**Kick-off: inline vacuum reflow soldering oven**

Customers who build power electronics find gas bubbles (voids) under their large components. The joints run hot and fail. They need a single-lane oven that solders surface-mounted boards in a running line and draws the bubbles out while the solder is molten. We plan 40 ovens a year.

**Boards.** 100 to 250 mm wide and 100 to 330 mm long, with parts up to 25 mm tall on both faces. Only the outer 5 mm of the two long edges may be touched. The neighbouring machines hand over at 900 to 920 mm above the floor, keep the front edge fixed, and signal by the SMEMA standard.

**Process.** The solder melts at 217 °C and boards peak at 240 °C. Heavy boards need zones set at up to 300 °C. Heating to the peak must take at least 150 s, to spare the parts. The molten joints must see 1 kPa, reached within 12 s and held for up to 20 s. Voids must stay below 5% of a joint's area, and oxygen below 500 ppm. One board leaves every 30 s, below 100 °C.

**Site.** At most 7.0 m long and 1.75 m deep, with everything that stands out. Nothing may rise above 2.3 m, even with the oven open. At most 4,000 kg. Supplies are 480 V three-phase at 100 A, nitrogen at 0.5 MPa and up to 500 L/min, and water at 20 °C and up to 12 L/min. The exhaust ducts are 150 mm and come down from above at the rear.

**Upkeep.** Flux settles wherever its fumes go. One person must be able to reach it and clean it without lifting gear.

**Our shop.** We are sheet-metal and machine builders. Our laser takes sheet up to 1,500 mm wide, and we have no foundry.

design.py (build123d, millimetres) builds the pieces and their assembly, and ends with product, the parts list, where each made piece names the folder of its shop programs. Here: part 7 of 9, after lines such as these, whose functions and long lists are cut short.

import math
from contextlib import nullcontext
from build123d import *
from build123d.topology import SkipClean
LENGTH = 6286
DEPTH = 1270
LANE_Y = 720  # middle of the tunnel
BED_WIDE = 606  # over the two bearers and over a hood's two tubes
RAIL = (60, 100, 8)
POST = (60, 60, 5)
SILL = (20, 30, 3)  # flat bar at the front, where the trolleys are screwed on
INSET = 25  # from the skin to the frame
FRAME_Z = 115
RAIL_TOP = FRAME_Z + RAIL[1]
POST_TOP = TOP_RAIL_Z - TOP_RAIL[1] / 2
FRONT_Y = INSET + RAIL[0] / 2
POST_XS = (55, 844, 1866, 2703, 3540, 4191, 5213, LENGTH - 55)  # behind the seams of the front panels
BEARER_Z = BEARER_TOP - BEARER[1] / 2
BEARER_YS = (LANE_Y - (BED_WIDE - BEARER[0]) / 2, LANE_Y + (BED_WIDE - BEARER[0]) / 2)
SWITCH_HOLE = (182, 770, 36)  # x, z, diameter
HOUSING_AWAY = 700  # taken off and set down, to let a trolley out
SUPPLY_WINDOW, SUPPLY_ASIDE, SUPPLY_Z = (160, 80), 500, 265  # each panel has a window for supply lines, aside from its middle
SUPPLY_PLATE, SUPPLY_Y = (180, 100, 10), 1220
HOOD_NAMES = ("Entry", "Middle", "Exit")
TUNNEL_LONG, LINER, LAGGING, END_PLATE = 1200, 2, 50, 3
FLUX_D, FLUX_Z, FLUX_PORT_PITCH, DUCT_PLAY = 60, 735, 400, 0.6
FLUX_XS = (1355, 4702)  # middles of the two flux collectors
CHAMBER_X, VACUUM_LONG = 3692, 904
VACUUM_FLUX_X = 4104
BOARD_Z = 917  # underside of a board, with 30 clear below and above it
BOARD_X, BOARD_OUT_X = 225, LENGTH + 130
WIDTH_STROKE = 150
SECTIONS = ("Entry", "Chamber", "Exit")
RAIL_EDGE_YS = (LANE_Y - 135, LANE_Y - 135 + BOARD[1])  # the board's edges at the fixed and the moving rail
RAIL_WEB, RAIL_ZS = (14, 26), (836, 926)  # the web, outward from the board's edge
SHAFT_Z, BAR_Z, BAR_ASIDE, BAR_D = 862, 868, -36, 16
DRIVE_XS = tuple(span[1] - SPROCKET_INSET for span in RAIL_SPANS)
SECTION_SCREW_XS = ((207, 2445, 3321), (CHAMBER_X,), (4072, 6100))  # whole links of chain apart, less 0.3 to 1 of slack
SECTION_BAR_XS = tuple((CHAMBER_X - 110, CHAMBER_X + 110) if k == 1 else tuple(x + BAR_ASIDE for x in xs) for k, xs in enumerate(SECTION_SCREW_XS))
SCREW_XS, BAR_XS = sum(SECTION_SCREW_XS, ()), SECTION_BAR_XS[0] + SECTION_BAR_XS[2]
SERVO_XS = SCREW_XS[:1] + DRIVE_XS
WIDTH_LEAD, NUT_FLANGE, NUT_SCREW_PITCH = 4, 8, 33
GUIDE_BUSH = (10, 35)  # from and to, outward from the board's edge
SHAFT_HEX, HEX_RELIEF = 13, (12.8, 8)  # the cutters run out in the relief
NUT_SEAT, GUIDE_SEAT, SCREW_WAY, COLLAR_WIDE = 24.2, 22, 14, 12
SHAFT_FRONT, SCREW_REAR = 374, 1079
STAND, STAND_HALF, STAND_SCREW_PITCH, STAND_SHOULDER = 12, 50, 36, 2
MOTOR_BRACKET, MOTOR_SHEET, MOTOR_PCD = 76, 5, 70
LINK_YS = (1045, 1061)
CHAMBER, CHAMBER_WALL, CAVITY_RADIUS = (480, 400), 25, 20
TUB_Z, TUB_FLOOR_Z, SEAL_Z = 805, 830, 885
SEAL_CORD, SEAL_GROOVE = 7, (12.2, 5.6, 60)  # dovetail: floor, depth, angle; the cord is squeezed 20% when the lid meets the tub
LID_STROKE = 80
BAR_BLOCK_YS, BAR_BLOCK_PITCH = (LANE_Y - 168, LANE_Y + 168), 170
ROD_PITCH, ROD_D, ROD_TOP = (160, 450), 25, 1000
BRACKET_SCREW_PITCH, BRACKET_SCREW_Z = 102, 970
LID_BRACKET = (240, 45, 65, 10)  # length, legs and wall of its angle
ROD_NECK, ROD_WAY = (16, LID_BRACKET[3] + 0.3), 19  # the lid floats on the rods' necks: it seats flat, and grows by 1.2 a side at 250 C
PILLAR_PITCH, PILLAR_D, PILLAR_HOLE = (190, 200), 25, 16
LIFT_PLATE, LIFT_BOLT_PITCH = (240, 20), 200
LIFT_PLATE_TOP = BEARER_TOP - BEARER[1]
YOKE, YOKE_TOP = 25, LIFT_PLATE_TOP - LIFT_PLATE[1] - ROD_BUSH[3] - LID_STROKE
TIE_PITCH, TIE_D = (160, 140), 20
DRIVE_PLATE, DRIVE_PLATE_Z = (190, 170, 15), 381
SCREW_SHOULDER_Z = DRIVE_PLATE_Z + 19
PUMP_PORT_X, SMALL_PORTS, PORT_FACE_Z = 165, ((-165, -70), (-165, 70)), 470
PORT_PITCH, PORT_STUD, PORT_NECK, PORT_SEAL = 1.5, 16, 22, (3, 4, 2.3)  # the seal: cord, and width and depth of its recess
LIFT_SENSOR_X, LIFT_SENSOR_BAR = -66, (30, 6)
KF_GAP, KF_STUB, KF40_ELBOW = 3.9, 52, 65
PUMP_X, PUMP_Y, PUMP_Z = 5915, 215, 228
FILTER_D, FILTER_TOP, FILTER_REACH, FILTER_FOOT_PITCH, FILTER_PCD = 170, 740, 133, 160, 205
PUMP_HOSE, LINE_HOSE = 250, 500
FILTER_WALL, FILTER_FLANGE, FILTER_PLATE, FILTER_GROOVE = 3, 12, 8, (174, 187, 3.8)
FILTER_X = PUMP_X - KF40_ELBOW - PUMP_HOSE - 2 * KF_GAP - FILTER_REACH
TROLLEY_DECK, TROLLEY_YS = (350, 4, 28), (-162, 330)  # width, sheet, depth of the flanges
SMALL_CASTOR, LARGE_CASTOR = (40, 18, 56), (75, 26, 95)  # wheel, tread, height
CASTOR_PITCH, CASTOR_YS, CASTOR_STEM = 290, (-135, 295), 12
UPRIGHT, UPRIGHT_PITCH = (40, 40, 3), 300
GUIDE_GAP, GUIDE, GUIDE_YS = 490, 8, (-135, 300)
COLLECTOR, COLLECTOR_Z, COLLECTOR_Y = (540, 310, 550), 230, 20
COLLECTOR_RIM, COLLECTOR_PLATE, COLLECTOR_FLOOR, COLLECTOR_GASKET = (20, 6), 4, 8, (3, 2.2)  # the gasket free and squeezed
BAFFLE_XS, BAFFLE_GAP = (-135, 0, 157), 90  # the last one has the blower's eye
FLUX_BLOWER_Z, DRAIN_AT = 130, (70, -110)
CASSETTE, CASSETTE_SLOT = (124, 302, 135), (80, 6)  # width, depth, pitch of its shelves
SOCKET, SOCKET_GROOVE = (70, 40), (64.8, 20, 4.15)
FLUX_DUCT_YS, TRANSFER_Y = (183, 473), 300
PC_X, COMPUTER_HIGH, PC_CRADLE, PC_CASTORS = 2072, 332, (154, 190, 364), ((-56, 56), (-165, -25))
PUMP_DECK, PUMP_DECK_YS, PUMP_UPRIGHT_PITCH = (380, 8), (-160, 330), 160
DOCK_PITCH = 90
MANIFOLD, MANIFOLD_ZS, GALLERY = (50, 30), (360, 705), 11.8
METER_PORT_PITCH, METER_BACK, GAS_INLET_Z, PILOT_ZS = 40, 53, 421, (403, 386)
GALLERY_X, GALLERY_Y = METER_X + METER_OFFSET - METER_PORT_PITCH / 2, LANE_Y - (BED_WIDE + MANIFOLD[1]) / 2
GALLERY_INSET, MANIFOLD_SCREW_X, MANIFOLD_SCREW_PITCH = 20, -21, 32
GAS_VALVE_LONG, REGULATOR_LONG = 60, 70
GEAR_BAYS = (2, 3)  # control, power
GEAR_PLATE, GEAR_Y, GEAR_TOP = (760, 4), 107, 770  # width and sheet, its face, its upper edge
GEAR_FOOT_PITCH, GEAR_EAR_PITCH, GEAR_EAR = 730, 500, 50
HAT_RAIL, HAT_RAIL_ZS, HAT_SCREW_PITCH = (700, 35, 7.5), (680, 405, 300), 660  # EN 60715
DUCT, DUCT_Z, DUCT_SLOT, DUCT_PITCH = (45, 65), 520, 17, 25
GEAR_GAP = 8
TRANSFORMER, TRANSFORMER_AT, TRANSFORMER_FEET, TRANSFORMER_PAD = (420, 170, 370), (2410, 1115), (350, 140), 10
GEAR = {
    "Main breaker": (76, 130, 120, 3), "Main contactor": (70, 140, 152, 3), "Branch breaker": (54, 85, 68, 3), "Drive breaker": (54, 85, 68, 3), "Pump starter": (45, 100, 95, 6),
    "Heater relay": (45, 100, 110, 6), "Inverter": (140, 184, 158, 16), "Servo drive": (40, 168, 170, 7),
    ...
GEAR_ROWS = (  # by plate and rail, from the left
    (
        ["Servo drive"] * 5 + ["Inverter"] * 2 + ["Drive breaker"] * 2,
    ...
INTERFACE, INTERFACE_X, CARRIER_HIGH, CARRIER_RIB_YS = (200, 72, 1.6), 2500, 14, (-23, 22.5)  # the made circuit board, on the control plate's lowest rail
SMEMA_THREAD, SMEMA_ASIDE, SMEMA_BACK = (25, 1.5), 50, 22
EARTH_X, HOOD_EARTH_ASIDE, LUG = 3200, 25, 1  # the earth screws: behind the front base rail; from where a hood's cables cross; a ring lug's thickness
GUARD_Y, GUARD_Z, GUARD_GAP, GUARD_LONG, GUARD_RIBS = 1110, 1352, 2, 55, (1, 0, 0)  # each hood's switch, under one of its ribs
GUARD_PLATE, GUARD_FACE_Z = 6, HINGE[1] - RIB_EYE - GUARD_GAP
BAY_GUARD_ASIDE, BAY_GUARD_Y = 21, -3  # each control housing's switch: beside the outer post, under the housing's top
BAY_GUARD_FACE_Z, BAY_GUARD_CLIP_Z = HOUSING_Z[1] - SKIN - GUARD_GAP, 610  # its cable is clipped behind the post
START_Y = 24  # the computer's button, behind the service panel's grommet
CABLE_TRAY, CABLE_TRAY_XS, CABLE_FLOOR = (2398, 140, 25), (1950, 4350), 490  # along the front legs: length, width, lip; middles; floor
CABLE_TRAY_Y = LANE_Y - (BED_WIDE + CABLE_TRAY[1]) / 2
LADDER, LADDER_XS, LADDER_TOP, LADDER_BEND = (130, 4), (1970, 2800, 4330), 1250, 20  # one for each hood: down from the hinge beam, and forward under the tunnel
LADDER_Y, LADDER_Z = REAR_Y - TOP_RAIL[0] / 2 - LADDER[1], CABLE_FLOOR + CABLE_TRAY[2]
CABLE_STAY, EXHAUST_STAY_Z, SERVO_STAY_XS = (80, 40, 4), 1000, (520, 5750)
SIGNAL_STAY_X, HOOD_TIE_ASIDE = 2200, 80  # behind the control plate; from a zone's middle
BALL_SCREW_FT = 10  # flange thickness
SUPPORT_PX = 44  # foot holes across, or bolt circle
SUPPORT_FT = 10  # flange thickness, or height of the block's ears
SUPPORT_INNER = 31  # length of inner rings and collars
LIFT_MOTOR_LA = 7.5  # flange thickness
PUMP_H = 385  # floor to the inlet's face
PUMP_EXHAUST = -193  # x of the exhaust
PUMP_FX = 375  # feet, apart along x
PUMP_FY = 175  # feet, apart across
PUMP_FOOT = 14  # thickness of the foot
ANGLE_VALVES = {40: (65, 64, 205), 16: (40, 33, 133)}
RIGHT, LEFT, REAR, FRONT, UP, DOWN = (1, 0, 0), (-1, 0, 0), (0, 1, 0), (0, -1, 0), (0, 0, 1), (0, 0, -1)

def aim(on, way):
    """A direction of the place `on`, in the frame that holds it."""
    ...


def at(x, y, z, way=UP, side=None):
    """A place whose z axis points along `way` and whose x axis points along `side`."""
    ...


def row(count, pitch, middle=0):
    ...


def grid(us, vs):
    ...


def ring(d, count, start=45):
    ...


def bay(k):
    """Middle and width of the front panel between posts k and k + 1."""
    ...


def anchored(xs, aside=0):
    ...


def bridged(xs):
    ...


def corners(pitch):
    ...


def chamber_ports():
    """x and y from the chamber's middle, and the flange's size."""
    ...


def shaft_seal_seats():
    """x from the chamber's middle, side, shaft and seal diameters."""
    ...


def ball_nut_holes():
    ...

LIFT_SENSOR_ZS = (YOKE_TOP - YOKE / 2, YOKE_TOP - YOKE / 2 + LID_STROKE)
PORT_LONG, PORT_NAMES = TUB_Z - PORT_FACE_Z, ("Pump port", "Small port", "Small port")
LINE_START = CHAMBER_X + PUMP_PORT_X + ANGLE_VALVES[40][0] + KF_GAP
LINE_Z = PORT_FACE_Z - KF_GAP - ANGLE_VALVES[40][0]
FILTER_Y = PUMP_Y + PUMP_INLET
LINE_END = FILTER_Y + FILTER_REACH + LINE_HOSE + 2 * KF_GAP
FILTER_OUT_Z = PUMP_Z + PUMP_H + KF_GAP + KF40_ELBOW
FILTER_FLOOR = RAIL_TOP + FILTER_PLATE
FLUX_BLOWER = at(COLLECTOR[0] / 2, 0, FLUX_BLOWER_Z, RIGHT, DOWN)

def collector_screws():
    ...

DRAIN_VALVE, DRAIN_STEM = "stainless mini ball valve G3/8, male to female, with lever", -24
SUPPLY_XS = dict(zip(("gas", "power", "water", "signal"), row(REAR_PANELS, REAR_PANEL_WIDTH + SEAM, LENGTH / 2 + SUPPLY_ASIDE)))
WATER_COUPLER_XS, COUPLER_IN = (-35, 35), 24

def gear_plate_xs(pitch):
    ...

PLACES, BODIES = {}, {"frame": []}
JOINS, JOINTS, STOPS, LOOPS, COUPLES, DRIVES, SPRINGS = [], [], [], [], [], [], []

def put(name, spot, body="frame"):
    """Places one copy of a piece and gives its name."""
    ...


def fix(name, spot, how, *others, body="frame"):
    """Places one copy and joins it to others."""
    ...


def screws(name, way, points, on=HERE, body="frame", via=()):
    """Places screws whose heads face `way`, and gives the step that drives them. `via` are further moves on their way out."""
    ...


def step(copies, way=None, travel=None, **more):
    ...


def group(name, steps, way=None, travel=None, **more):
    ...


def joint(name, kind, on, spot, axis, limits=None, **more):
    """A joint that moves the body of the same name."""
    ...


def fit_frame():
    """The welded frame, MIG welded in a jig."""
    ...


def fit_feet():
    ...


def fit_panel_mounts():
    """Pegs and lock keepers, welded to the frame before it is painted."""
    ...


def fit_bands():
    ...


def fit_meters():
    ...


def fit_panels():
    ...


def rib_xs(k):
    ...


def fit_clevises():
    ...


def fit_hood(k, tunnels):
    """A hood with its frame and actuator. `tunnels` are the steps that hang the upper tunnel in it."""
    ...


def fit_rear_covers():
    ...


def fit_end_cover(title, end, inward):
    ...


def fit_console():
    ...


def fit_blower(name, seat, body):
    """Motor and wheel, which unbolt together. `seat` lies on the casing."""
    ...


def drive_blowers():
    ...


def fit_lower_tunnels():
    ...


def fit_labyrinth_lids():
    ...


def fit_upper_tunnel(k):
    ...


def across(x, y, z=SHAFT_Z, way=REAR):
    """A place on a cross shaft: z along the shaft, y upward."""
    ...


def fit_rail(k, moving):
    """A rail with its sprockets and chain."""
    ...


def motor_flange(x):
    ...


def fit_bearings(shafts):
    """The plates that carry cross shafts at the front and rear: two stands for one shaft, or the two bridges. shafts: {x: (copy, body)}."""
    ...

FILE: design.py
def fit_gear_servo(x, shaft, body):
    flange = motor_flange(x)
    upright = flange * Rot(Z=180)
    servo = [put("Gear servo", upright), put("Gear servo shaft", upright, body)]
    coupling = fix("Drive coupling", upright * Pos(0, 0, 15), "clamp", servo[1], shaft, body=body)
    if x in DRIVE_XS:
        DRIVES.append({"joint": body, "by": servo, "rated": 22, "peak": 30, "speed": 900, "brake": False})  # its drive trips at 4 N m when a board jams
    else:
        DRIVES.append({"joint": "entry width", "by": servo, "rated": 2000, "peak": 4000, "speed": 10, "brake": False})  # limited by the servo drive
    bolts = [screws("Cap screw M5x12", DOWN, [(u, v, -6) for u, v in ring(MOTOR_PCD, 4) if u * aside > 0], flange, via=[[aside, 0, 0], [0, 0, 600]]) for aside in (-20, 20)]
    return [step(coupling, FRONT, 90), step(servo, FRONT, 42), *bolts]


def fit_conveyor(k, shafts):
    """Rails, bars and cross shafts of one section. Enters the shafts in `shafts`."""
    section = SECTIONS[k].lower()
    width, drive = f"{section} width", f"{section} conveyor"
    joint(width, "slide", "frame", Pos(SECTION_BAR_XS[k][0], RAIL_EDGE_YS[1] + sum(RAIL_WEB) / 2, BAR_Z), FRONT, (0, WIDTH_STROKE))
    joint(drive, "hinge", "frame", across(DRIVE_XS[k], LANE_Y - BED_WIDE / 2 - STAND / 2), REAR)
    order = fit_rail(k, False) + fit_rail(k, True)

    bars = [put("Chamber guide bar" if k == 1 else "Guide bar", across(x, LANE_Y, BAR_Z)) for x in SECTION_BAR_XS[k]]
    collars = [fix("Stop collar", across(SECTION_BAR_XS[k][0], RAIL_EDGE_YS[1] + v, BAR_Z), "clamp", bars[0]) for v in (GUIDE_BUSH[1], GUIDE_BUSH[0] - WIDTH_STROKE - COLLAR_WIDE)]
    anchors = anchored(SECTION_BAR_XS[k], BAR_ASIDE)
    bush = f"Guide bush-{len(PLACES['Guide bush']) - len(anchors) + 1}" if k else "Rail slider-1"
    for x, bar in zip(SECTION_BAR_XS[k], bars):
        if x not in anchors:  # the fixed rail floats between two collars
            outer, inner = (fix("Stop collar", across(x, RAIL_EDGE_YS[0] - v, BAR_Z), "clamp", bar) for v in (RAIL_WEB[1] + COLLAR_WIDE + 0.1, RAIL_WEB[0] - 0.1))
            order += [step(outer, UP, 100), step(inner, path=[[0, 30, 0], [0, 0, 100]])]
    STOPS.extend({"joint": width, "at": end, "between": [bush, collar]} for end, collar in zip((0, WIDTH_STROKE), collars))
    order += [step(collars, UP, 100), step(bars, REAR, 630), screws("Set screw M6x8", UP, [(x, RAIL_EDGE_YS[0] - sum(RAIL_WEB) / 2, BAR_Z + BAR_D / 2 + 8) for x in anchors])]
    if k == 1:
        order += [step(put("Bar block", Pos(CHAMBER_X, y, BAR_Z)), side, 40) for y, side in zip(BAR_BLOCK_YS, (FRONT, REAR))]
        order = group("chamber conveyor", order, UP, 600)
        order.append(screws("Cap screw M5x20", UP, [(u, y, TUB_FLOOR_Z + 12) for u, y in grid(row(2, BAR_BLOCK_PITCH, CHAMBER_X), BAR_BLOCK_YS)]))

    for x in SECTION_SCREW_XS[k]:
        n = SCREW_XS.index(x) + 1
        name = f"width screw {n}"
        screw = put("Width screw", across(x, LANE_Y), name)
        shafts[x] = screw, name
        order.append(step(screw, REAR, 700))
        joint(name, "hinge", "frame", across(x, LANE_Y + BED_WIDE / 2 + STAND / 2), REAR)
        if n == 1:
            COUPLES.append({"follows": name, "drive": width, "ratio": 360 / WIDTH_LEAD, "between": [screw, f"Width nut-{n}"], "unit": True})
        else:
            COUPLES.append({"follows": name, "drive": f"width screw {n - 1}", "between": [f"Link sprocket-{n}", f"Link sprocket-{n - 1}"], "belt": f"Link chain {n - 1}-1"})
        if k and x == SECTION_SCREW_XS[k][0]:
            COUPLES.append({"follows": width, "drive": name, "ratio": WIDTH_LEAD / 360, "between": [f"Width nut-{n}", screw], "unit": True})

    shaft = put("Drive shaft", across(DRIVE_XS[k], LANE_Y), drive)
    shafts[DRIVE_XS[k]] = shaft, drive
    return order + [step(shaft, FRONT, 700), screws("Set screw M4x4", UP, [(DRIVE_XS[k], RAIL_EDGE_YS[0] - RAIL_WEB[1] - 6, SHAFT_Z + SHAFT_HEX / 2 + 4)], body=drive)]


def fit_conveyors():
    shafts = {}
    order = [s for k in range(len(SECTIONS)) for s in fit_conveyor(k, shafts)]
    order += fit_bearings({x: shafts[x] for x in bridged(shafts)})
    order += [s for x in shafts if not bridged([x]) for s in fit_bearings({x: shafts[x]})]
    order += [s for x in SERVO_XS for s in fit_gear_servo(x, *shafts[x])]
    for x in SCREW_XS:
        body = shafts[x][1]
        order += [step(put("Link sprocket", across(x, LINK_YS[0] - 8), body), REAR, 60), screws("Set screw M6x8", UP, [(x, SCREW_REAR - 6, SHAFT_Z + 15.5)], body=body)]
    clamps = grid(SECTION_BAR_XS[1], BAR_BLOCK_YS[:1]) + grid(BAR_XS, [LANE_Y + (BED_WIDE + STAND) / 2])
    return order + [screws("Set screw M6x8", UP, [(*spot, BAR_Z + BAR_D / 2 + 8) for spot in clamps])]


def fit_link_chains():
    return [step(put(f"Link chain {k + 1}", Pos((a + b) / 2, LINK_YS[k % 2], SHAFT_Z)), in_place="threaded") for k, (a, b) in enumerate(zip(SCREW_XS, SCREW_XS[1:]))]


def fit_board():
    spot = Pos(BOARD_X, sum(RAIL_EDGE_YS) / 2, BOARD_Z)
    joint("board", "slide", "frame", spot, RIGHT, (0, BOARD_OUT_X - BOARD_X), lifts_off=True, comes_out=True, after={"chamber lid": LID_STROKE})
    return [step(put("Circuit board", spot, "board"), LEFT, 450)]


def kf_joint(size, spot, first, second, **via):
    """The step that lays a centring ring on the flange of `first` at `spot`, and the steps that close the clamp round it and the flange of `second`. via: further moves of ring, bolt or nut jaw."""
    middle = spot * Pos(0, 0, KF_GAP / 2)
    centring = put(f"KF{size} ring", middle)
    jaws = [step(fix(f"KF{size} {jaw} jaw", middle, "clamp", first, second), path=[aim(spot, (0, out, 0)), *via.get(jaw, ())]) for jaw, out in (("bolt", -42), ("nut", 42))]
    return step(centring, path=[aim(spot, (0, 0, 12)), *via.get("ring", ())]), jaws


def fit_lift():
    """The lift, built aside and bolted under the bearers."""
    on, lid, screw = Pos(CHAMBER_X, LANE_Y, 0), "chamber lid", "lift screw"
    under, flange, shoulder = LIFT_PLATE_TOP - LIFT_PLATE[1], on * Pos(0, 0, DRIVE_PLATE_Z - MOTOR_BRACKET), on * Pos(0, 0, SCREW_SHOULDER_Z)
    base = put("Lift drive plate", on * Pos(0, 0, DRIVE_PLATE_Z))
    spindle, nut = put("Ball screw", shoulder, screw), put("Ball nut", shoulder, lid)
    motor = [put("Lift motor", flange), put("Lift motor shaft", flange, screw)]
    yoke = put("Lift yoke", on * Pos(0, 0, YOKE_TOP), lid)
    steps = [step(base), step(fix("Motor bracket", flange, "weld", base), DOWN, 40)]
    steps.append(step(fix("Lift sensor bar", on * Pos(LIFT_SENSOR_X, 0, DRIVE_PLATE_Z + DRIVE_PLATE[2]), "weld", base), UP, 40))
    steps += [step([put("Screw support", shoulder), put("Screw support rings", shoulder, screw)], path=[[0, 0, -25], [0, -120, 0]])]
    steps += [screws("Cap screw M4x20", DOWN, [(*hole, DRIVE_PLATE_Z - SUPPORT_FT) for hole in ring(SUPPORT_PX, 4)], on)]
    steps += group("lift yoke", [step([spindle, nut]), step(yoke, UP, 200), screws("Cap screw M5x20", DOWN, [(*hole, YOKE_TOP - YOKE - BALL_SCREW_FT) for hole in ball_nut_holes()], on, lid)], UP, 100)
    steps.append(step(put("Screw support nut", shoulder * Pos(0, 0, -SUPPORT_INNER), screw), DOWN, 100))
    steps += [step(fix("Lift coupling", flange * Pos(0, 0, 11), "clamp", motor[1], spindle, body=screw), DOWN, 100)]
    steps += [step([put("Lift tie", on * Pos(*c, DRIVE_PLATE_Z + DRIVE_PLATE[2])) for c in corners(TIE_PITCH)], UP, 200)]
    steps.append(screws("Cap screw M8x30", DOWN, [(*c, DRIVE_PLATE_Z) for c in corners(TIE_PITCH)], on))
    steps.append(step([put("Lift sensor", on * at(LIFT_SENSOR_X, 0, z, LEFT)) for z in LIFT_SENSOR_ZS], LEFT, 60))
    plate = put("Lift plate", on * Pos(0, 0, LIFT_PLATE_TOP))
    bushes = [fix("Rod bush", on * Pos(*c, under), "press", plate) for c in corners(ROD_PITCH)]
    steps += group("lift plate", [step(plate), step(bushes, DOWN, 80)], UP, 100)
    steps.append(screws("Cap screw M8x30", UP, [(*c, LIFT_PLATE_TOP) for c in corners(TIE_PITCH)], on))

    joint(lid, "slide", "frame", on * Pos(*corners(ROD_PITCH)[0], LIFT_PLATE_TOP), UP, (0, LID_STROKE))
    joint(screw, "hinge", "frame", shoulder, UP)
    COUPLES.append({"follows": screw, "drive": lid, "ratio": -72, "between": [spindle, nut], "unit": True})
    STOPS.extend([{"joint": lid, "at": 0, "between": ["Chamber lid-1", "Chamber tub-1"]}, {"joint": lid, "at": LID_STROKE, "between": [yoke, bushes[0]]}])
    DRIVES.append({"joint": lid, "by": motor, "rated": 1400, "peak": 4200, "speed": 250, "brake": True})  # 1.27 N m on a lead of 5
    bolts = screws("Cap screw M8x30", DOWN, [(*c, under) for c in corners((LIFT_BOLT_PITCH, BEARER_YS[1] - BEARER_YS[0]))], on, via=[[0, 0, -30], [0, DEPTH, 0]])
    order = group("lift", steps, path=[[0, 0, -40], [0, DEPTH, 0]]) + [bolts, step(motor, path=[[0, 0, -32], [200, 0, 0], [0, 0, 1300]])]
    return order + [screws("Cap screw M5x16", DOWN, [(u, v, -LIFT_MOTOR_LA)], flange, via=[[u, v, 0], [0, -DEPTH, 0]]) for u, v in ring(MOTOR_PCD, 4)]


def fit_tub():
    on = Pos(CHAMBER_X, LANE_Y, 0)
    tub = put("Chamber tub", on * Pos(0, 0, TUB_Z))
    rings, ports = ([put(name + kind, on * Pos(x, y, z)) for name, (x, y, _) in zip(PORT_NAMES, chamber_ports())] for kind, z in ((" seal", TUB_Z + PORT_SEAL[2] / 2), ("", PORT_FACE_Z)))
    steps = [step(tub), step(rings, DOWN, 20), step(ports, DOWN, 40), step([put("Chamber pillar", on * Pos(*c, LIFT_PLATE_TOP)) for c in corners(PILLAR_PITCH)], DOWN, 400)]
    for x, side, shaft, _ in shaft_seal_seats():
        way = (0, side, 0)
        steps.append(step(fix("Large shaft seal" if shaft == 17 else "Small shaft seal", on * at(x, side * (CHAMBER[1] / 2 - 7), SHAFT_Z, way), "press", tub), way, 30))
    steps.append(step(fix("Chamber seal", on * Pos(0, 0, SEAL_Z - SEAL_GROOVE[1] + SEAL_CORD / 2), "snap", tub), UP, 30))
    under = LIFT_PLATE_TOP - LIFT_PLATE[1]
    bolts = [screws("Cap screw M10x35", DOWN, [(x, y, under) for y in row(2, PILLAR_PITCH[1])], on, via=[[1.5 * x, 0, 0], [0, DEPTH, 0]]) for x in row(2, PILLAR_PITCH[0])]
    return group("chamber tub", steps, UP, 1000) + bolts


def fit_lid():
    on, body = Pos(CHAMBER_X, LANE_Y, 0), "chamber lid"
    order = [step([put("Lift rod", on * Pos(*c, YOKE_TOP), body) for c in corners(ROD_PITCH)], UP, 1000)]
    order.append(screws("Cap screw M10x40", DOWN, [(*c, YOKE_TOP - YOKE) for c in corners(ROD_PITCH)], on, body))
    steps = [step(put("Chamber lid", on * Pos(0, 0, SEAL_Z), body))]
    for side in (on, on * Rot(Z=180)):
        steps.append(step(put("Lid bracket", side * Pos(0, ROD_PITCH[1] / 2, ROD_TOP), body), aim(side, REAR), 40))
        steps.append(screws("Cap screw M8x25", REAR, [(x, CHAMBER[1] / 2 + LID_BRACKET[3], BRACKET_SCREW_Z) for x in row(3, BRACKET_SCREW_PITCH)], side, body))
    return order + group("chamber lid", steps, UP, 600) + [step([put("Rod nut", on * Pos(*c, ROD_TOP + ROD_NECK[1]), body) for c in corners(ROD_PITCH)], UP, 40)]


def fit_vacuum_line():
    """Chamber, angle valve, pipe, flux filter, hose, elbow, pump; and the nitrogen vent valve and the gauge."""
    order = []
    for (x, y, size), port, name, side in zip(chamber_ports(), ("Pump port-1", "Small port-1", "Small port-2"), ("Vacuum valve", "Vent valve", "Vacuum gauge"), (RIGHT, FRONT, FRONT)):
        unit, away = put(name, at(CHAMBER_X + x, LANE_Y + y, PORT_FACE_Z - KF_GAP, DOWN, side)), [[x, 0, 0], [0, -DEPTH, 0]]
        centring, clamp = kf_joint(size, at(CHAMBER_X + x, LANE_Y + y, PORT_FACE_Z, DOWN, REAR if y else side), port, unit, **({"ring": away, "nut": [[0, y, 0], [x, 0, 0]]} if y else {}))
        order += [centring, step(unit, path=[[0, 0, -20], *away]), *clamp]
    mouth = PLACES["Vent valve"][0] * at(ANGLE_VALVES[16][0], 0, ANGLE_VALVES[16][0], RIGHT, UP)
    nozzle = put("Vent nozzle", mouth * Pos(0, 0, KF_GAP))
    centring, clamp = kf_joint(16, mouth, "Vent valve-1", nozzle, nut=[[0, 0, -45], [0, -90, 0], *away])
    order += [centring, step(nozzle, FRONT, 30), *clamp]

    pipe = put("Long line pipe", at(LINE_START + KF_STUB, LANE_Y, LINE_Z, RIGHT, REAR))
    branch = fix("Short line pipe", at(FILTER_X, LINE_END + KF_STUB, LINE_Z, REAR, RIGHT), "weld", pipe)
    ends = [fix("Line flange", at(LINE_START, LANE_Y, LINE_Z, RIGHT), "weld", pipe), fix("Line flange", at(FILTER_X, LINE_END, LINE_Z, REAR), "weld", branch)]
    centring, clamp = kf_joint(40, at(LINE_START - KF_GAP, LANE_Y, LINE_Z, RIGHT, FRONT), "Vacuum valve-1", ends[0])
    order += [centring, *group("vacuum pipe", [step(pipe), step(branch, FRONT, 60), step(ends[0], LEFT, 40), step(ends[1], FRONT, 40)], path=[[40, 0, 0], [0, 0, 55], [2500, 0, 0]]), *clamp, *fit_pump()]

    on = Pos(FILTER_X, FILTER_Y, 0)
    shell = put("Filter shell", on * Pos(0, 0, FILTER_FLOOR))
    inlet, outlet = fix("Line flange", on * at(0, FILTER_REACH, LINE_Z, FRONT), "weld", shell), fix("Line flange", on * at(FILTER_REACH, 0, FILTER_OUT_Z, LEFT), "weld", shell)
    steps = [step(shell), step(inlet, REAR, 40), step(outlet, RIGHT, 40), step(fix("Filter foot", on * Pos(0, 0, FILTER_FLOOR), "weld", shell), DOWN, 40)]
    steps += [step(fix("Filter flange", on * Pos(0, 0, FILTER_TOP), "weld", shell), UP, 40), step(fix("Filter insert", on * Pos(0, 0, FILTER_FLOOR), "rests", "Filter foot-1"), UP, 560)]
    top = on * Pos(0, 0, FILTER_TOP + FILTER_FLANGE)
    steps += [step(put("Filter seal", top * Pos(0, 0, 2.5 - FILTER_GROOVE[2])), UP, 30), step(put("Filter lid", top), UP, 30)]
    steps.append(screws("Cap screw M6x16", UP, [(*hole, FILTER_PLATE) for hole in ring(FILTER_PCD, 4)], top))
    order += [*group("flux filter", steps, FRONT, 300), screws("Cap screw M6x16", UP, [(x, FRONT_Y, FILTER_FLOOR) for x in row(2, FILTER_FOOT_PITCH, FILTER_X)])]

    mouth = at(PUMP_X, PUMP_Y + PUMP_EXHAUST, PUMP_Z + PUMP_H, UP, REAR)
    elbow = put("Exhaust elbow", mouth * Pos(0, 0, KF_GAP))
    centring, clamp = kf_joint(40, mouth, "Vacuum pump-1", elbow, bolt=[[0, 0, 30], [0, -300, 0]])
    order += [centring, step(elbow, UP, 40), *clamp]
    elbow = put("Pump elbow", at(PUMP_X, FILTER_Y, FILTER_OUT_Z - KF40_ELBOW, UP, LEFT))
    centring, clamp = kf_joint(40, at(PUMP_X, FILTER_Y, PUMP_Z + PUMP_H, UP, FRONT), "Vacuum pump-1", elbow)
    order += [centring, step(elbow, UP, 40), *clamp]
    for name, long, mouth, near, far, path in (
        ("Line hose", LINE_HOSE, on * at(0, FILTER_REACH, LINE_Z, REAR), inlet, ends[1], [[-160, 0, 0], [0, -900, 0]]),
        ("Pump hose", PUMP_HOSE, on * at(FILTER_REACH, 0, FILTER_OUT_Z, RIGHT, FRONT), outlet, elbow, [[0, -200, 0]]),
    ):
        hose = put(name, mouth * Pos(0, 0, KF_GAP))
        rings, clamps = zip(kf_joint(40, mouth, near, hose), kf_joint(40, mouth * at(0, 0, long + 2 * KF_GAP, DOWN), far, hose))
        order += [*rings, step(hose, path=path), *clamps[0], *clamps[1]]
    return order


def fit_trolley_guides():
    return [step([fix("Trolley guide", Pos(x, 0, 0), "weld", "Front base rail-1") for middle in FLUX_XS for x in row(2, GUIDE_GAP + GUIDE, middle)], DOWN, 40)]


def fit_flux_ducts(kind, outer):
    """The stubs on which the flux collectors dock."""
    xs = {"Heating": row(2, FLUX_PORT_PITCH, FLUX_XS[0]), "Cooling": [FLUX_XS[1] + FLUX_PORT_PITCH / 2]}.get(kind, [])
    ducts = [fix("Flux duct", at(x, FLUX_DUCT_YS[0], FLUX_Z, REAR), "weld", outer) for x in xs]
    if kind == "Vacuum":
        ducts = [fix("Transfer duct root", at(VACUUM_FLUX_X, FLUX_DUCT_YS[1], FLUX_Z, FRONT, LEFT), "weld", outer)]
    return [step(ducts, FRONT, 100)] if ducts else []


def fit_transfer_duct():
    duct = fix("Transfer duct", at(VACUUM_FLUX_X, TRANSFER_Y, FLUX_Z, RIGHT, FRONT), "weld", "Transfer duct root-1")
    nose = fix("Transfer duct nose", at(FLUX_XS[1] - FLUX_PORT_PITCH / 2, FLUX_DUCT_YS[0], FLUX_Z, REAR, RIGHT), "weld", duct)
    return group("transfer duct", [step(duct), step(nose, FRONT, 80)], path=[[0, -70, 0], [250, 0, 0], [0, 0, 700]])


def fit_castors(size, spots, z, body="frame"):
    return [step([put(f"{size} castor fork", Pos(x, y, z), body), put(f"{size} castor wheel", Pos(x, y, z), body)], DOWN, 60) for x, y in spots]


def fit_flux_trolley(which, x):
    """A four-pass flux collector with its blower, on the trolley that docks it."""
    body, level, on = f"{which} flux trolley", SMALL_CASTOR[2] + TROLLEY_DECK[1], Pos(x, COLLECTOR_Y, COLLECTOR_Z)
    deck = put("Trolley deck", Pos(x, 0, SMALL_CASTOR[2]), body)
    runner = fix("Trolley runner", Pos(x, 0, level), "weld", deck, body=body)
    posts = [fix("Trolley upright", Pos(u, INSET - SILL[0] - UPRIGHT[1] / 2, level + GUIDE), "weld", runner, body=body) for u in row(2, UPRIGHT_PITCH, x)]
    floor = fix("Collector floor", on, "weld", *posts, body=body)
    wall = fix("Collector wall", on, "weld", floor, body=body)
    steps = [step(deck), step(runner, UP, 60), step(posts, UP, 60), step(floor, UP, 60), step(wall, UP, 60)]
    steps.append(step(fix("Blower seat", on * FLUX_BLOWER * Pos(0, 0, -LINER - LAGGING), "weld", wall, body=body), REAR, 400))
    partitions = zip(("Collector baffle", "Collector baffle", "Collector eye plate"), BAFFLE_XS, (BAFFLE_GAP, 0, 0))
    steps.append(step([fix(name, on * Pos(u, 0, z), "weld", wall, body=body) for name, u, z in partitions], REAR, 400))
    back = fix("Collector back", on * Pos(0, COLLECTOR[1] / 2, 0), "weld", floor, wall, body=body)
    mouths = [on * at(u, COLLECTOR[1] / 2, FLUX_Z - COLLECTOR_Z, REAR) for u in row(2, FLUX_PORT_PITCH)]
    sockets = [fix("Collector socket", mouth, "weld", back, body=body) for mouth in mouths]
    steps += [step(back, REAR, 60), step(sockets, REAR, 60), step(fix("Collector rim", on * Pos(0, 0, COLLECTOR[2]), "weld", wall, back, body=body), UP, 60)]

    steps.append(step([put("Socket seal", mouth * Pos(0, 0, SOCKET_GROOVE[1] + SOCKET_GROOVE[2] / 2), body) for mouth in mouths], REAR, 40))
    steps += fit_blower(f"{which} flux blower", on * FLUX_BLOWER, body)
    drain, cock = on * Pos(*DRAIN_AT), f"{which} drain"
    valve = [put("Drain valve lever", drain, cock), put("Drain valve body", drain, body)]
    rim = on * Pos(0, 0, COLLECTOR[2] + COLLECTOR_RIM[1])
    steps += [step(valve, DOWN, 20), step(fix("Collector cassette", on * Pos(BAFFLE_XS[1] - LINER - CASSETTE[0] / 2, 0), "rests", floor, body=body), UP, 600)]
    steps += [step(put("Collector gasket", rim, body), UP, 60), step(put("Collector lid", rim * Pos(0, 0, COLLECTOR_GASKET[1]), body), UP, 60)]
    steps.append(screws("Cap screw M6x16", UP, [(*hole, COLLECTOR_GASKET[1] + COLLECTOR_PLATE) for hole in collector_screws()], rim, body))
    steps += fit_castors("Small", grid(row(2, CASTOR_PITCH, x), CASTOR_YS), SMALL_CASTOR[2], body)
    joint(body, "slide", "frame", Pos(x, 160, level + GUIDE / 2), FRONT, (0, 500), lifts_off=True, comes_out=True, after={f"{which} flux housing": HOUSING_AWAY})
    joint(cock, "hinge", body, drain * Pos(0, 0, DRAIN_STEM), REAR, (0, 90), holds_by=valve)
    STOPS.append({"joint": body, "at": 0, "between": [posts[0], "Front sill-1"]})
    return group(body, steps, FRONT, 600)

def fit_supply_plates():
    return [step([fix(f"{kind.capitalize()} plate", Pos(SUPPLY_XS[kind], SUPPLY_Y, SUPPLY_Z), "weld", "Rear base rail-1") for kind in SUPPLY_XS], REAR, 100)]


def fit_cable_ways():
    legs = [[f"Leg-{n}" for n, x in enumerate(POST_XS, 1) if abs(x - middle) < CABLE_TRAY[0] / 2] for middle in CABLE_TRAY_XS]
    trays = [fix("Cable tray", Pos(x, CABLE_TRAY_Y, CABLE_FLOOR), "weld", *behind) for x, behind in zip(CABLE_TRAY_XS, legs)]
    ladders = [fix("Cable ladder", Pos(x, LADDER_Y, LADDER_Z), "weld", "Hinge beam-1", "Rear top rail-1", tray_at(x)) for x in LADDER_XS]
    stay = fix("Cable stay", at(SIGNAL_STAY_X + CABLE_STAY[0] / 2, CABLE_TRAY_Y - (CABLE_TRAY[1] + CABLE_STAY[1]) / 2, LADDER_Z, REAR, RIGHT), "weld", trays[0])
    return [step(trays, UP, 400), step(ladders + [stay], UP, 400)]


def tray_at(x):
    return f"Cable tray-{1 + (x > sum(CABLE_TRAY_XS) / 2)}"


def fit_gas_and_water():
    xs = [SUPPLY_XS["gas"]] + [SUPPLY_XS["water"] + x for x in WATER_COUPLER_XS]
    couplers = step([put("Supply coupler", at(x, SUPPLY_Y, SUPPLY_Z, REAR)) for x in xs], REAR, 100)
    inlet = Pos(GALLERY_X + GALLERY_INSET, GALLERY_Y, GAS_INLET_Z)
    steps = [step(put("Gas manifold", Pos(GALLERY_X, GALLERY_Y, GAS_INLET_Z))), step(put("Gas valve", inlet), RIGHT, 30), step(put("Gas regulator", inlet * Pos(GAS_VALVE_LONG, 0)), RIGHT, 30)]
    steps.append(step(put("Gallery plug", at(GALLERY_X, GALLERY_Y, MANIFOLD_ZS[0], DOWN)), DOWN, 30))
    heads = [(GALLERY_X + MANIFOLD_SCREW_X, GALLERY_Y - MANIFOLD[1] / 2, z) for z in row(2, MANIFOLD_SCREW_PITCH, BEARER_Z)]
    return [couplers, *group("gas set", steps, FRONT, 500), screws("Cap screw M6x40", FRONT, heads)]


def dock(x, *onto):
    """The plate by which a trolley is screwed to the sill: the step that welds it, and the step that screws it."""
    z = FRAME_Z + SILL[1] / 2
    return step(fix("Dock plate", Pos(x, 0, z), "weld", *onto), REAR, 500), screws("Cap screw M6x12", FRONT, [(u, 0, z) for u in row(2, DOCK_PITCH, x)], via=[[0, 0, 60], [0, -300, 0]])


def fit_computer():
    spot = Pos(PC_X, 0, SMALL_CASTOR[2])
    cradle = put("Computer cradle", spot)
    welded, screwed = dock(PC_X, cradle)
    steps = [step(cradle), welded, step(fix("Castor pad", spot * Pos(0, 0, 4), "weld", cradle), UP, 40), step(fix("Cradle front", spot * Pos(0, -PC_CRADLE[1], 0), "weld", cradle), FRONT, 40)]
    steps += fit_castors("Small", [(PC_X + x, y) for x, y in grid(*PC_CASTORS)], SMALL_CASTOR[2])
    return group("computer trolley", steps, FRONT, 300) + [screwed, step(fix("Computer", spot * Pos(0, -PC_CRADLE[1] / 2 - 4, 4), "rests", cradle), path=[[0, 0, 125], [0, -300, 0]])]


def fit_pump():
    deck = put("Pump deck", Pos(PUMP_X, 0, LARGE_CASTOR[2]))
    posts = [fix("Pump upright", Pos(x, -UPRIGHT[1] / 2, LARGE_CASTOR[2] + PUMP_DECK[1]), "weld", deck) for x in row(2, PUMP_UPRIGHT_PITCH, PUMP_X)]
    welded, screwed = dock(PUMP_X, *posts)
    seat = Pos(PUMP_X, PUMP_Y, PUMP_Z)
    steps = [step(deck), step(posts, UP, 40), welded, step(fix("Pump apron", Pos(PUMP_X, PUMP_DECK_YS[0], 0), "weld", deck), FRONT, 40), step(fix("Pump shelf", seat, "weld", *posts), UP, 40)]
    steps += fit_castors("Large", grid(row(2, UPRIGHT_PITCH, PUMP_X), CASTOR_YS), LARGE_CASTOR[2])
    steps += [step(put("Vacuum pump", seat * Rot(Z=90)), UP, 100)]
    steps.append(screws("Cap screw M8x25", UP, [(x, PUMP_FX / 2, PUMP_FOOT) for x in row(2, PUMP_FY)], seat))
    steps.append(screws("Set screw M8x16", DOWN, [(x, -PUMP_FX / 2, -PUMP_DECK[1]) for x in row(2, PUMP_FY)], seat))  # studs that locate the foot under the oil box
    return group("pump trolley", steps, FRONT, 800) + [screwed]


def fit_transformer():
    spot = Pos(*TRANSFORMER_AT, FRAME_Z)
    bolts = [screws("Cap screw M8x20", UP, [(x, y, 5) for y in row(2, TRANSFORMER_FEET[1])], spot, via=[[x / 3, 0, 0], [0, 0, 1300]]) for x in row(2, TRANSFORMER_FEET[0])]
    return [step(put("Transformer", spot), path=[[0, 0, 600], [0, -300, 0], [0, 0, 800]]), *bolts]


def fit_switchgear():
    """The two plates, built and wired on the bench."""
    order = []
    for k, rows in zip(GEAR_BAYS, GEAR_ROWS):
        middle = bay(k)[0]
        plate = put("Switchgear plate", Pos(middle, GEAR_Y, RAIL_TOP))
        rails = [put("Top hat rail", at(middle, GEAR_Y, z, FRONT)) for z in HAT_RAIL_ZS]
        steps = [step(plate), step(rails + [fix("Wire duct", at(middle, GEAR_Y, DUCT_Z, FRONT), "glue", plate)], FRONT, 100)]
        steps.append(screws("Button screw M4x10", FRONT, [(x, GEAR_Y - 1, z) for x, z in grid(row(2, HAT_SCREW_PITCH, middle), HAT_RAIL_ZS)]))
        for rail, z, names in zip(rails, HAT_RAIL_ZS, rows):
            x, units = middle - HAT_RAIL[0] / 2, []
            for name in names:
                x += GEAR_GAP + GEAR[name][0]
                units.append(fix(name, at(x - GEAR[name][0] / 2, GEAR_Y - HAT_RAIL[2], z, FRONT), "snap", rail))
            steps.append(step(units, FRONT, 200))
        if k == GEAR_BAYS[0]:
            seat = at(INTERFACE_X, GEAR_Y - HAT_RAIL[2], HAT_RAIL_ZS[-1], FRONT)
            carrier = fix("Board carrier", seat, "snap", rails[-1])
            steps += [step(carrier, FRONT, 200), step(fix("Interface board", seat * Pos(0, 0, CARRIER_HIGH), "snap", carrier), FRONT, 200)]
        order += group(plate.lower(), steps, FRONT, 300)
    order.append(screws("Cap screw M6x12", UP, [(x, FRONT_Y, RAIL_TOP + GEAR_PLATE[1]) for x in gear_plate_xs(GEAR_FOOT_PITCH)], via=[[0, -300, 0]]))
    return order + [screws("Cap screw M6x12", DOWN, [(x, FRONT_Y, POST_TOP - GEAR_PLATE[1]) for x in gear_plate_xs(GEAR_EAR_PITCH)], via=[[0, -300, 0]])]


def fit_frame_electrics():
    """The supply's gland and earth screw, the line's two handshake sockets, the hoods' switches and the computer's button."""
    inlets = [("Supply gland", SUPPLY_XS["power"]), ("Handshake socket", SUPPLY_XS["gas"] + SMEMA_ASIDE), ("Handshake socket", SUPPLY_XS["signal"])]
    switches = [put("Guard switch", Pos(rib_xs(k)[n], GUARD_Y, GUARD_FACE_Z)) for k, n in enumerate(GUARD_RIBS)]
    button = at(SWITCH_HOLE[0], START_Y, SWITCH_HOLE[1], FRONT)
    steps = [step([put(name, at(x, SUPPLY_Y, SUPPLY_Z, REAR)) for name, x in inlets], REAR, 100), step(switches, UP, 60)]
    steps.append(step(put("Main earth screw", at(EARTH_X, INSET + RAIL[0] + 2 * LUG, FRAME_Z + RAIL[1] / 2, REAR)), path=[[0, 60, 0], [0, 0, 1400]]))
    return steps + [step(fix("Start button", button, "snap", "Button bracket-1"), FRONT, 60)]


def bay_posts():
    """The outer posts of the electrical bay: the copy, the x of its inner side, and the way into the bay."""
    return [(f"Post-{k + 1}", POST_XS[k] + side * POST[0] / 2, side) for k, side in ((GEAR_BAYS[0], 1), (GEAR_BAYS[1] + 1, -1))]


def fit_interlock_brackets():
    z = BAY_GUARD_FACE_Z - (GUARD_FACE_Z - GUARD_Z) + GUARD_PLATE / 2
    return [step([fix("Interlock bracket", at(x, 0, z, (0, 0, side), (side, 0, 0)), "weld", post) for post, x, side in bay_posts()], FRONT, 120)]


def fit_bay_interlocks():
    return [step([put("Guard switch", Pos(x + side * BAY_GUARD_ASIDE, BAY_GUARD_Y, BAY_GUARD_FACE_Z)) for _, x, side in bay_posts()], UP, 60)]


ORDER = [
    *fit_frame(), *fit_supply_plates(), *fit_trolley_guides(), *fit_panel_mounts(), *fit_clevises(), *fit_interlock_brackets(), *fit_feet(),
    *fit_frame_electrics(), *fit_transformer(), *fit_lift(), *fit_lower_tunnels(), *fit_transfer_duct(), *fit_tub(),
    *fit_conveyors(), *fit_link_chains(), *fit_lid(), *fit_labyrinth_lids(),
    *fit_vacuum_line(), *fit_flux_trolley("first", FLUX_XS[0]), *fit_flux_trolley("second", FLUX_XS[1]),
    *fit_switchgear(), *fit_bay_interlocks(), *fit_computer(), *fit_gas_and_water(), *fit_meters(), *fit_bands(),
    *[s for k in range(len(HOOD_NAMES)) for s in fit_hood(k, fit_upper_tunnel(k))], *fit_rear_covers(),
    *fit_end_cover("Entry", 0, RIGHT), *fit_end_cover("Exit", LENGTH, LEFT), *fit_console(), *fit_panels(), *fit_board(),
]
drive_blowers()


# ---------------------------------------------------------------- Cables and hoses
# Supplies, and what they carry:
#   480 V three-phase, 84 A, from the works on 4 x 35: gland, main breaker, main contactor, distribution block, five branch breakers D20, on 6 mm2 to fourteen
#     solid state relays; thirteen zone heaters of 4.5 kW (5.4 A) and the tub's of 1.2 kW, each on a silicone cable 4 x 1.5 (24 A) of its own.
#   400 V, 14 A, from the transformer behind the sixth branch breaker, which bears its inrush of 150 A. First drive breaker: inverter 1 with the nine blowers in the hoods (4.5 A) and
#     inverter 2 with the six lower and the two flux blowers (4 A), looped from motor to motor in screened 4 x 0.75. Second drive breaker: the pump's
#     starter with the pump (4.8 A) on 4 x 1.5, and the 24 V supply.
#   230 V between the first drive breaker and the star point: five servo drives with the lift, the width and the three conveyors, each on one hybrid cable.
#   24 V from the four fused outputs of the power supply:
#     10 A to the interface board, whose relays reverse the three hood actuators (9 A, one at a time) on 2 x 2.5;
#     6 A over the battery to the computer, which feeds the monitor with its keyboard and mouse by USB-C;
#     4 A to the controller with its modules, the safety relay and the overheat limiter; their outputs work the relays, the three valves, the two
#       bay fans and the two towers;
#     4 A over the signal terminals to the two lift sensors, four board sensors, vacuum gauge, five guard switches, three buttons and nine meters.
#   Both stop buttons, in series on two channels, make the safety relay drop the contactor, the drives' torque and the output module. An open hood
#     or a control housing that is taken off drops the contactor, the blowers and the servos' torque. The overheat limiter, on the second couple of the last zone's probe,
#     lies in the contactor's coil circuit, in series with a relay contact of the controller, which opens when any zone's probe is too hot or broken.
#   Sixteen type K probes reach the two probe modules on compensating cable. Drives, modules and meters hang on two RS-485 buses.
#   Earth: from the supply to a screw on the frame, and on to the distribution block, which serves the transformer, drives, heaters and hoods.
#   Nitrogen, 0.5 MPa, up to 400 L/min: coupler, regulator, valve, manifold, eight flow meters; from these to the entry curtain, the three inlets
#     of the heating zones, the vacuum zone, the chamber's vent valve, the cooling zone and the exit curtain. The manifold also feeds the pilot valves.
#   Water, 0.3 MPa, 10 L/min: through both coolers in series, which warms it by 9 K at 6 kW. The pump blows out under the last exhaust collar.

HEATER_CABLE, BLOWER_CABLE, PUMP_CABLE = ("4x1.5 silicone cable", 8), ("4x0.75 screened silicone cable", 7), ("4x1.5 cable", 8)
SERVO_CABLE, PROBE_CABLE = ("8x0.5 screened servo cable", 8.5), ("2x0.22 PTFE flex compensating cable type K", 3)
SENSOR_CABLE, COIL_CABLE, ACTUATOR_CABLE = ("3x0.34 cable", 4.7), ("2x0.34 cable", 4.4), ("2x2.5 flex cable", 8)
CONTROL_CABLE, BUS_CABLE, USB_CABLE, USB_LEAD = ("4x0.34 cable", 5.2), ("4x0.34 screened cable", 5.6), ("USB-C flex cable", 4.5), ("USB cable", 3)
GAS_MAIN, GAS_HOSE, PILOT_HOSE, SAMPLE_HOSE, WATER_HOSE = ("PU hose 12x8", 12), ("PTFE hose 8x6", 8), ("PU hose 6x4", 6), ("PTFE hose 6x4", 6), ("silicone hose 12x8", 12)
TRAY_TIE_XS = {"signal": range(800, 5500, 400), "power": range(800, 5500, 400), "hose": (*range(800, 2500, 400), *range(2900, 5000, 400))}
TIED_SLACK, RUN_IN = 1, 280  # between two ties; along a tray, for a cable that joins it
WIRE_DS = {0.34: 1.5, 0.5: 1.7, 0.75: 2.3, 1.5: 3, 2.5: 3.7, 4: 4.2, 6: 4.8, 16: 7.3, 35: 10.1}  # by section
ABOVE, BELOW = 1, -1  # a rail unit's two rows of terminals
MIDDLE_POST, TRUNK_ASIDE, TRUNK_ZS, TRUNK_CLIP_Z = POST_XS[GEAR_BAYS[1]], 42, (730, DUCT_Z + 25, 345), 680
FAN_OUT, FORK_PITCH, ARM_ROOT = 90, 45, 66  # the widest group of terminals on one branch; the usual distance between branches; from the post to where an arm begins
LOOMS = {  # y of the trunks and in the ducts' slots; y and z behind the post, and half the width of that bow; y and z of the arms on the control (-1) and the power (1) plate
    "power": {"cover": "ties", "trunk": 72, "slot": 76, "crossing": (98, 590), "bow": 42, "arms": {-1: ((50, 794), (88, DUCT_Z), (92, 345)), 1: ((80, 765), (88, DUCT_Z), (20, 345))}},
    "signal": {"cover": "grey spiral", "trunk": 42, "slot": 60, "crossing": (98, 630), "bow": 66, "arms": {-1: ((-50, 794), (64, DUCT_Z), (14, 322)), 1: ((-10, 765), (64, DUCT_Z), (-10, 320))}},
}
HOOD_LANES = {"signal": 14, "power": -12}  # up the outer faces of a hood's tubes

# Free lengths of each harness's bent runs, in the order in which they are led
CUT_LIST = {
    "Supply": (75, 630, 560, 295, 279, 250),
    "Main link": (114, 109),
    "Heater feed": (293,),
    "Mains loom": (
        720, 350, 75, 75, 69, 56, 70, 56, 69, 56, 56, 56, 117, 83, 85, 62, 62, 62, 62, 94, 85, 82, 82, 83, 82, 156, 42, 50, 75, 50, 75, 50, 64, 65,
        65, 64, 65, 65, 64, 65, 65, 64, 65, 65, 115, 49, 53, 53, 53, 53, 53, 53, 53, 53, 53, 53, 53, 126, 126, 186, 93, 50, 73, 73, 62, 62, 72, 72,
        72, 72, 117, 118, 62, 158, 148, 57, 48, 48, 48, 45, 90, 51, 200, 45, 90, 50,
    ),
    "Power": (
        525, 365, 885, 455, 855, 495, 825, 640, 610, 745, 615, 825, 425, 625, 275, 615, 485, 910, 395, 675, 425, 410, 395, 435, 425, 470, 910, 395,
        510, 415, 555, 415, 600, 420, 390, 275, 670, 505, 910, 395, 410, 910, 710, 395, 445, 395, 610, 320, 670, 370, 910, 420, 305, 440, 305, 1140,
        420, 305, 435, 305, 515, 305, 480, 305, 295, 280, 515, 470, 955, 305, 995, 930, 305, 510, 455, 440, 430, 600, 660, 405, 690, 670, 865, 615,
        170, 170, 165,
    ),
    "Signals": (
        222, 465, 280, 495, 460, 965, 420, 465, 420, 465, 960, 440, 350, 240, 280, 550, 470, 965, 420, 435, 960, 695, 440, 435, 440, 620, 340, 280,
        480, 470, 1005, 420, 1010, 440, 390, 535, 535, 640, 625, 475, 630, 780, 495, 385, 560, 635, 825, 995, 450, 805, 185, 505, 480, 185, 695, 825,
        185, 535, 430, 420, 225, 470, 615, 255, 590, 410, 225, 470, 615, 555, 590, 415, 495, 240, 190, 140, 255, 455, 425, 565, 625, 410, 625, 970,
        595, 205, 470, 205, 525, 460,
    ),
    "Control loom": (
        212, 58, 34, 32, 58, 56, 45, 56, 82, 79, 61, 76, 225, 78, 61, 89, 60, 76, 61, 89, 44, 41, 38, 98, 89, 88, 66, 56, 60, 79, 73, 553, 65, 50, 72,
        74, 71, 72, 70, 220, 271, 50, 75, 75, 75, 61, 61, 57, 57, 57, 57, 104, 275, 148, 142, 48, 48, 48, 61, 61, 61, 61, 61, 61, 61, 61, 61, 61, 61,
        61, 113, 80, 53, 53, 53, 53, 53, 53, 53, 53, 53, 53, 53, 200, 85, 51, 51, 85, 51, 51,
    ),
    "Meter link 1": (36,),
    "Meter link 2": (36,),
    "Meter link 3": (36,),
    "Meter link 4": (36,),
    "Meter link 5": (36,),
    "Meter link 6": (36,),
    "Meter link 7": (36,),
    "Meter link 8": (36,),
    "Keyboard lead": (255,),
    "Mouse lead": (210,),
    "Monitor cable": (825, 660, 380, 245),
    "Network cable": (215,),
    "Nitrogen main": (575, 790),
    "Meter feed 1": (345,),
    "Meter feed 2": (345,),
    "Meter feed 3": (345,),
    "Meter feed 4": (345,),
    "Meter feed 5": (345,),
    "Meter feed 6": (345,),
    "Meter feed 7": (345,),
    "Meter feed 8": (345,),
    "Nitrogen lines": (565, 570, 570, 415, 320, 425, 470, 855, 360, 585, 570, 560, 550, 545, 540, 540, 565, 555, 480, 425, 485, 500),
    "Cooling water": (925, 480, 540, 540, 540, 680),
    "Cooler link": (390,),
    "Pump exhaust": (1385, 357),
}


def place_of(copy):
    name, n = copy.rsplit("-", 1)
    return PLACES[name][int(n) - 1]


def all_of(*names):
    """The copies of some pieces, from the entry end on."""
    return sorted((f"{name}-{n + 1}" for name in names for n in range(len(PLACES[name]))), key=lambda copy: round(place_of(copy).position.X))


def hood_of(copy):
    return next((k for k, title in enumerate(HOOD_NAMES) if copy in BODIES[f"{title.lower()} hood"]), None)


def terminal(copy, edge, n):
    """The mouth of a rail unit's nth screw terminal along its upper (1) or lower (-1) edge."""
    wide, high, deep, poles = GEAR[copy.rsplit("-", 1)[0]]
    return at((n - 0.5) * wide / poles - wide / 2, edge * high / 2, 0.7 * deep - 12, (0, edge, 0))


def terminal_pitch(copy):
    wide, *_, poles = GEAR[copy.rsplit("-", 1)[0]]
    return wide / poles
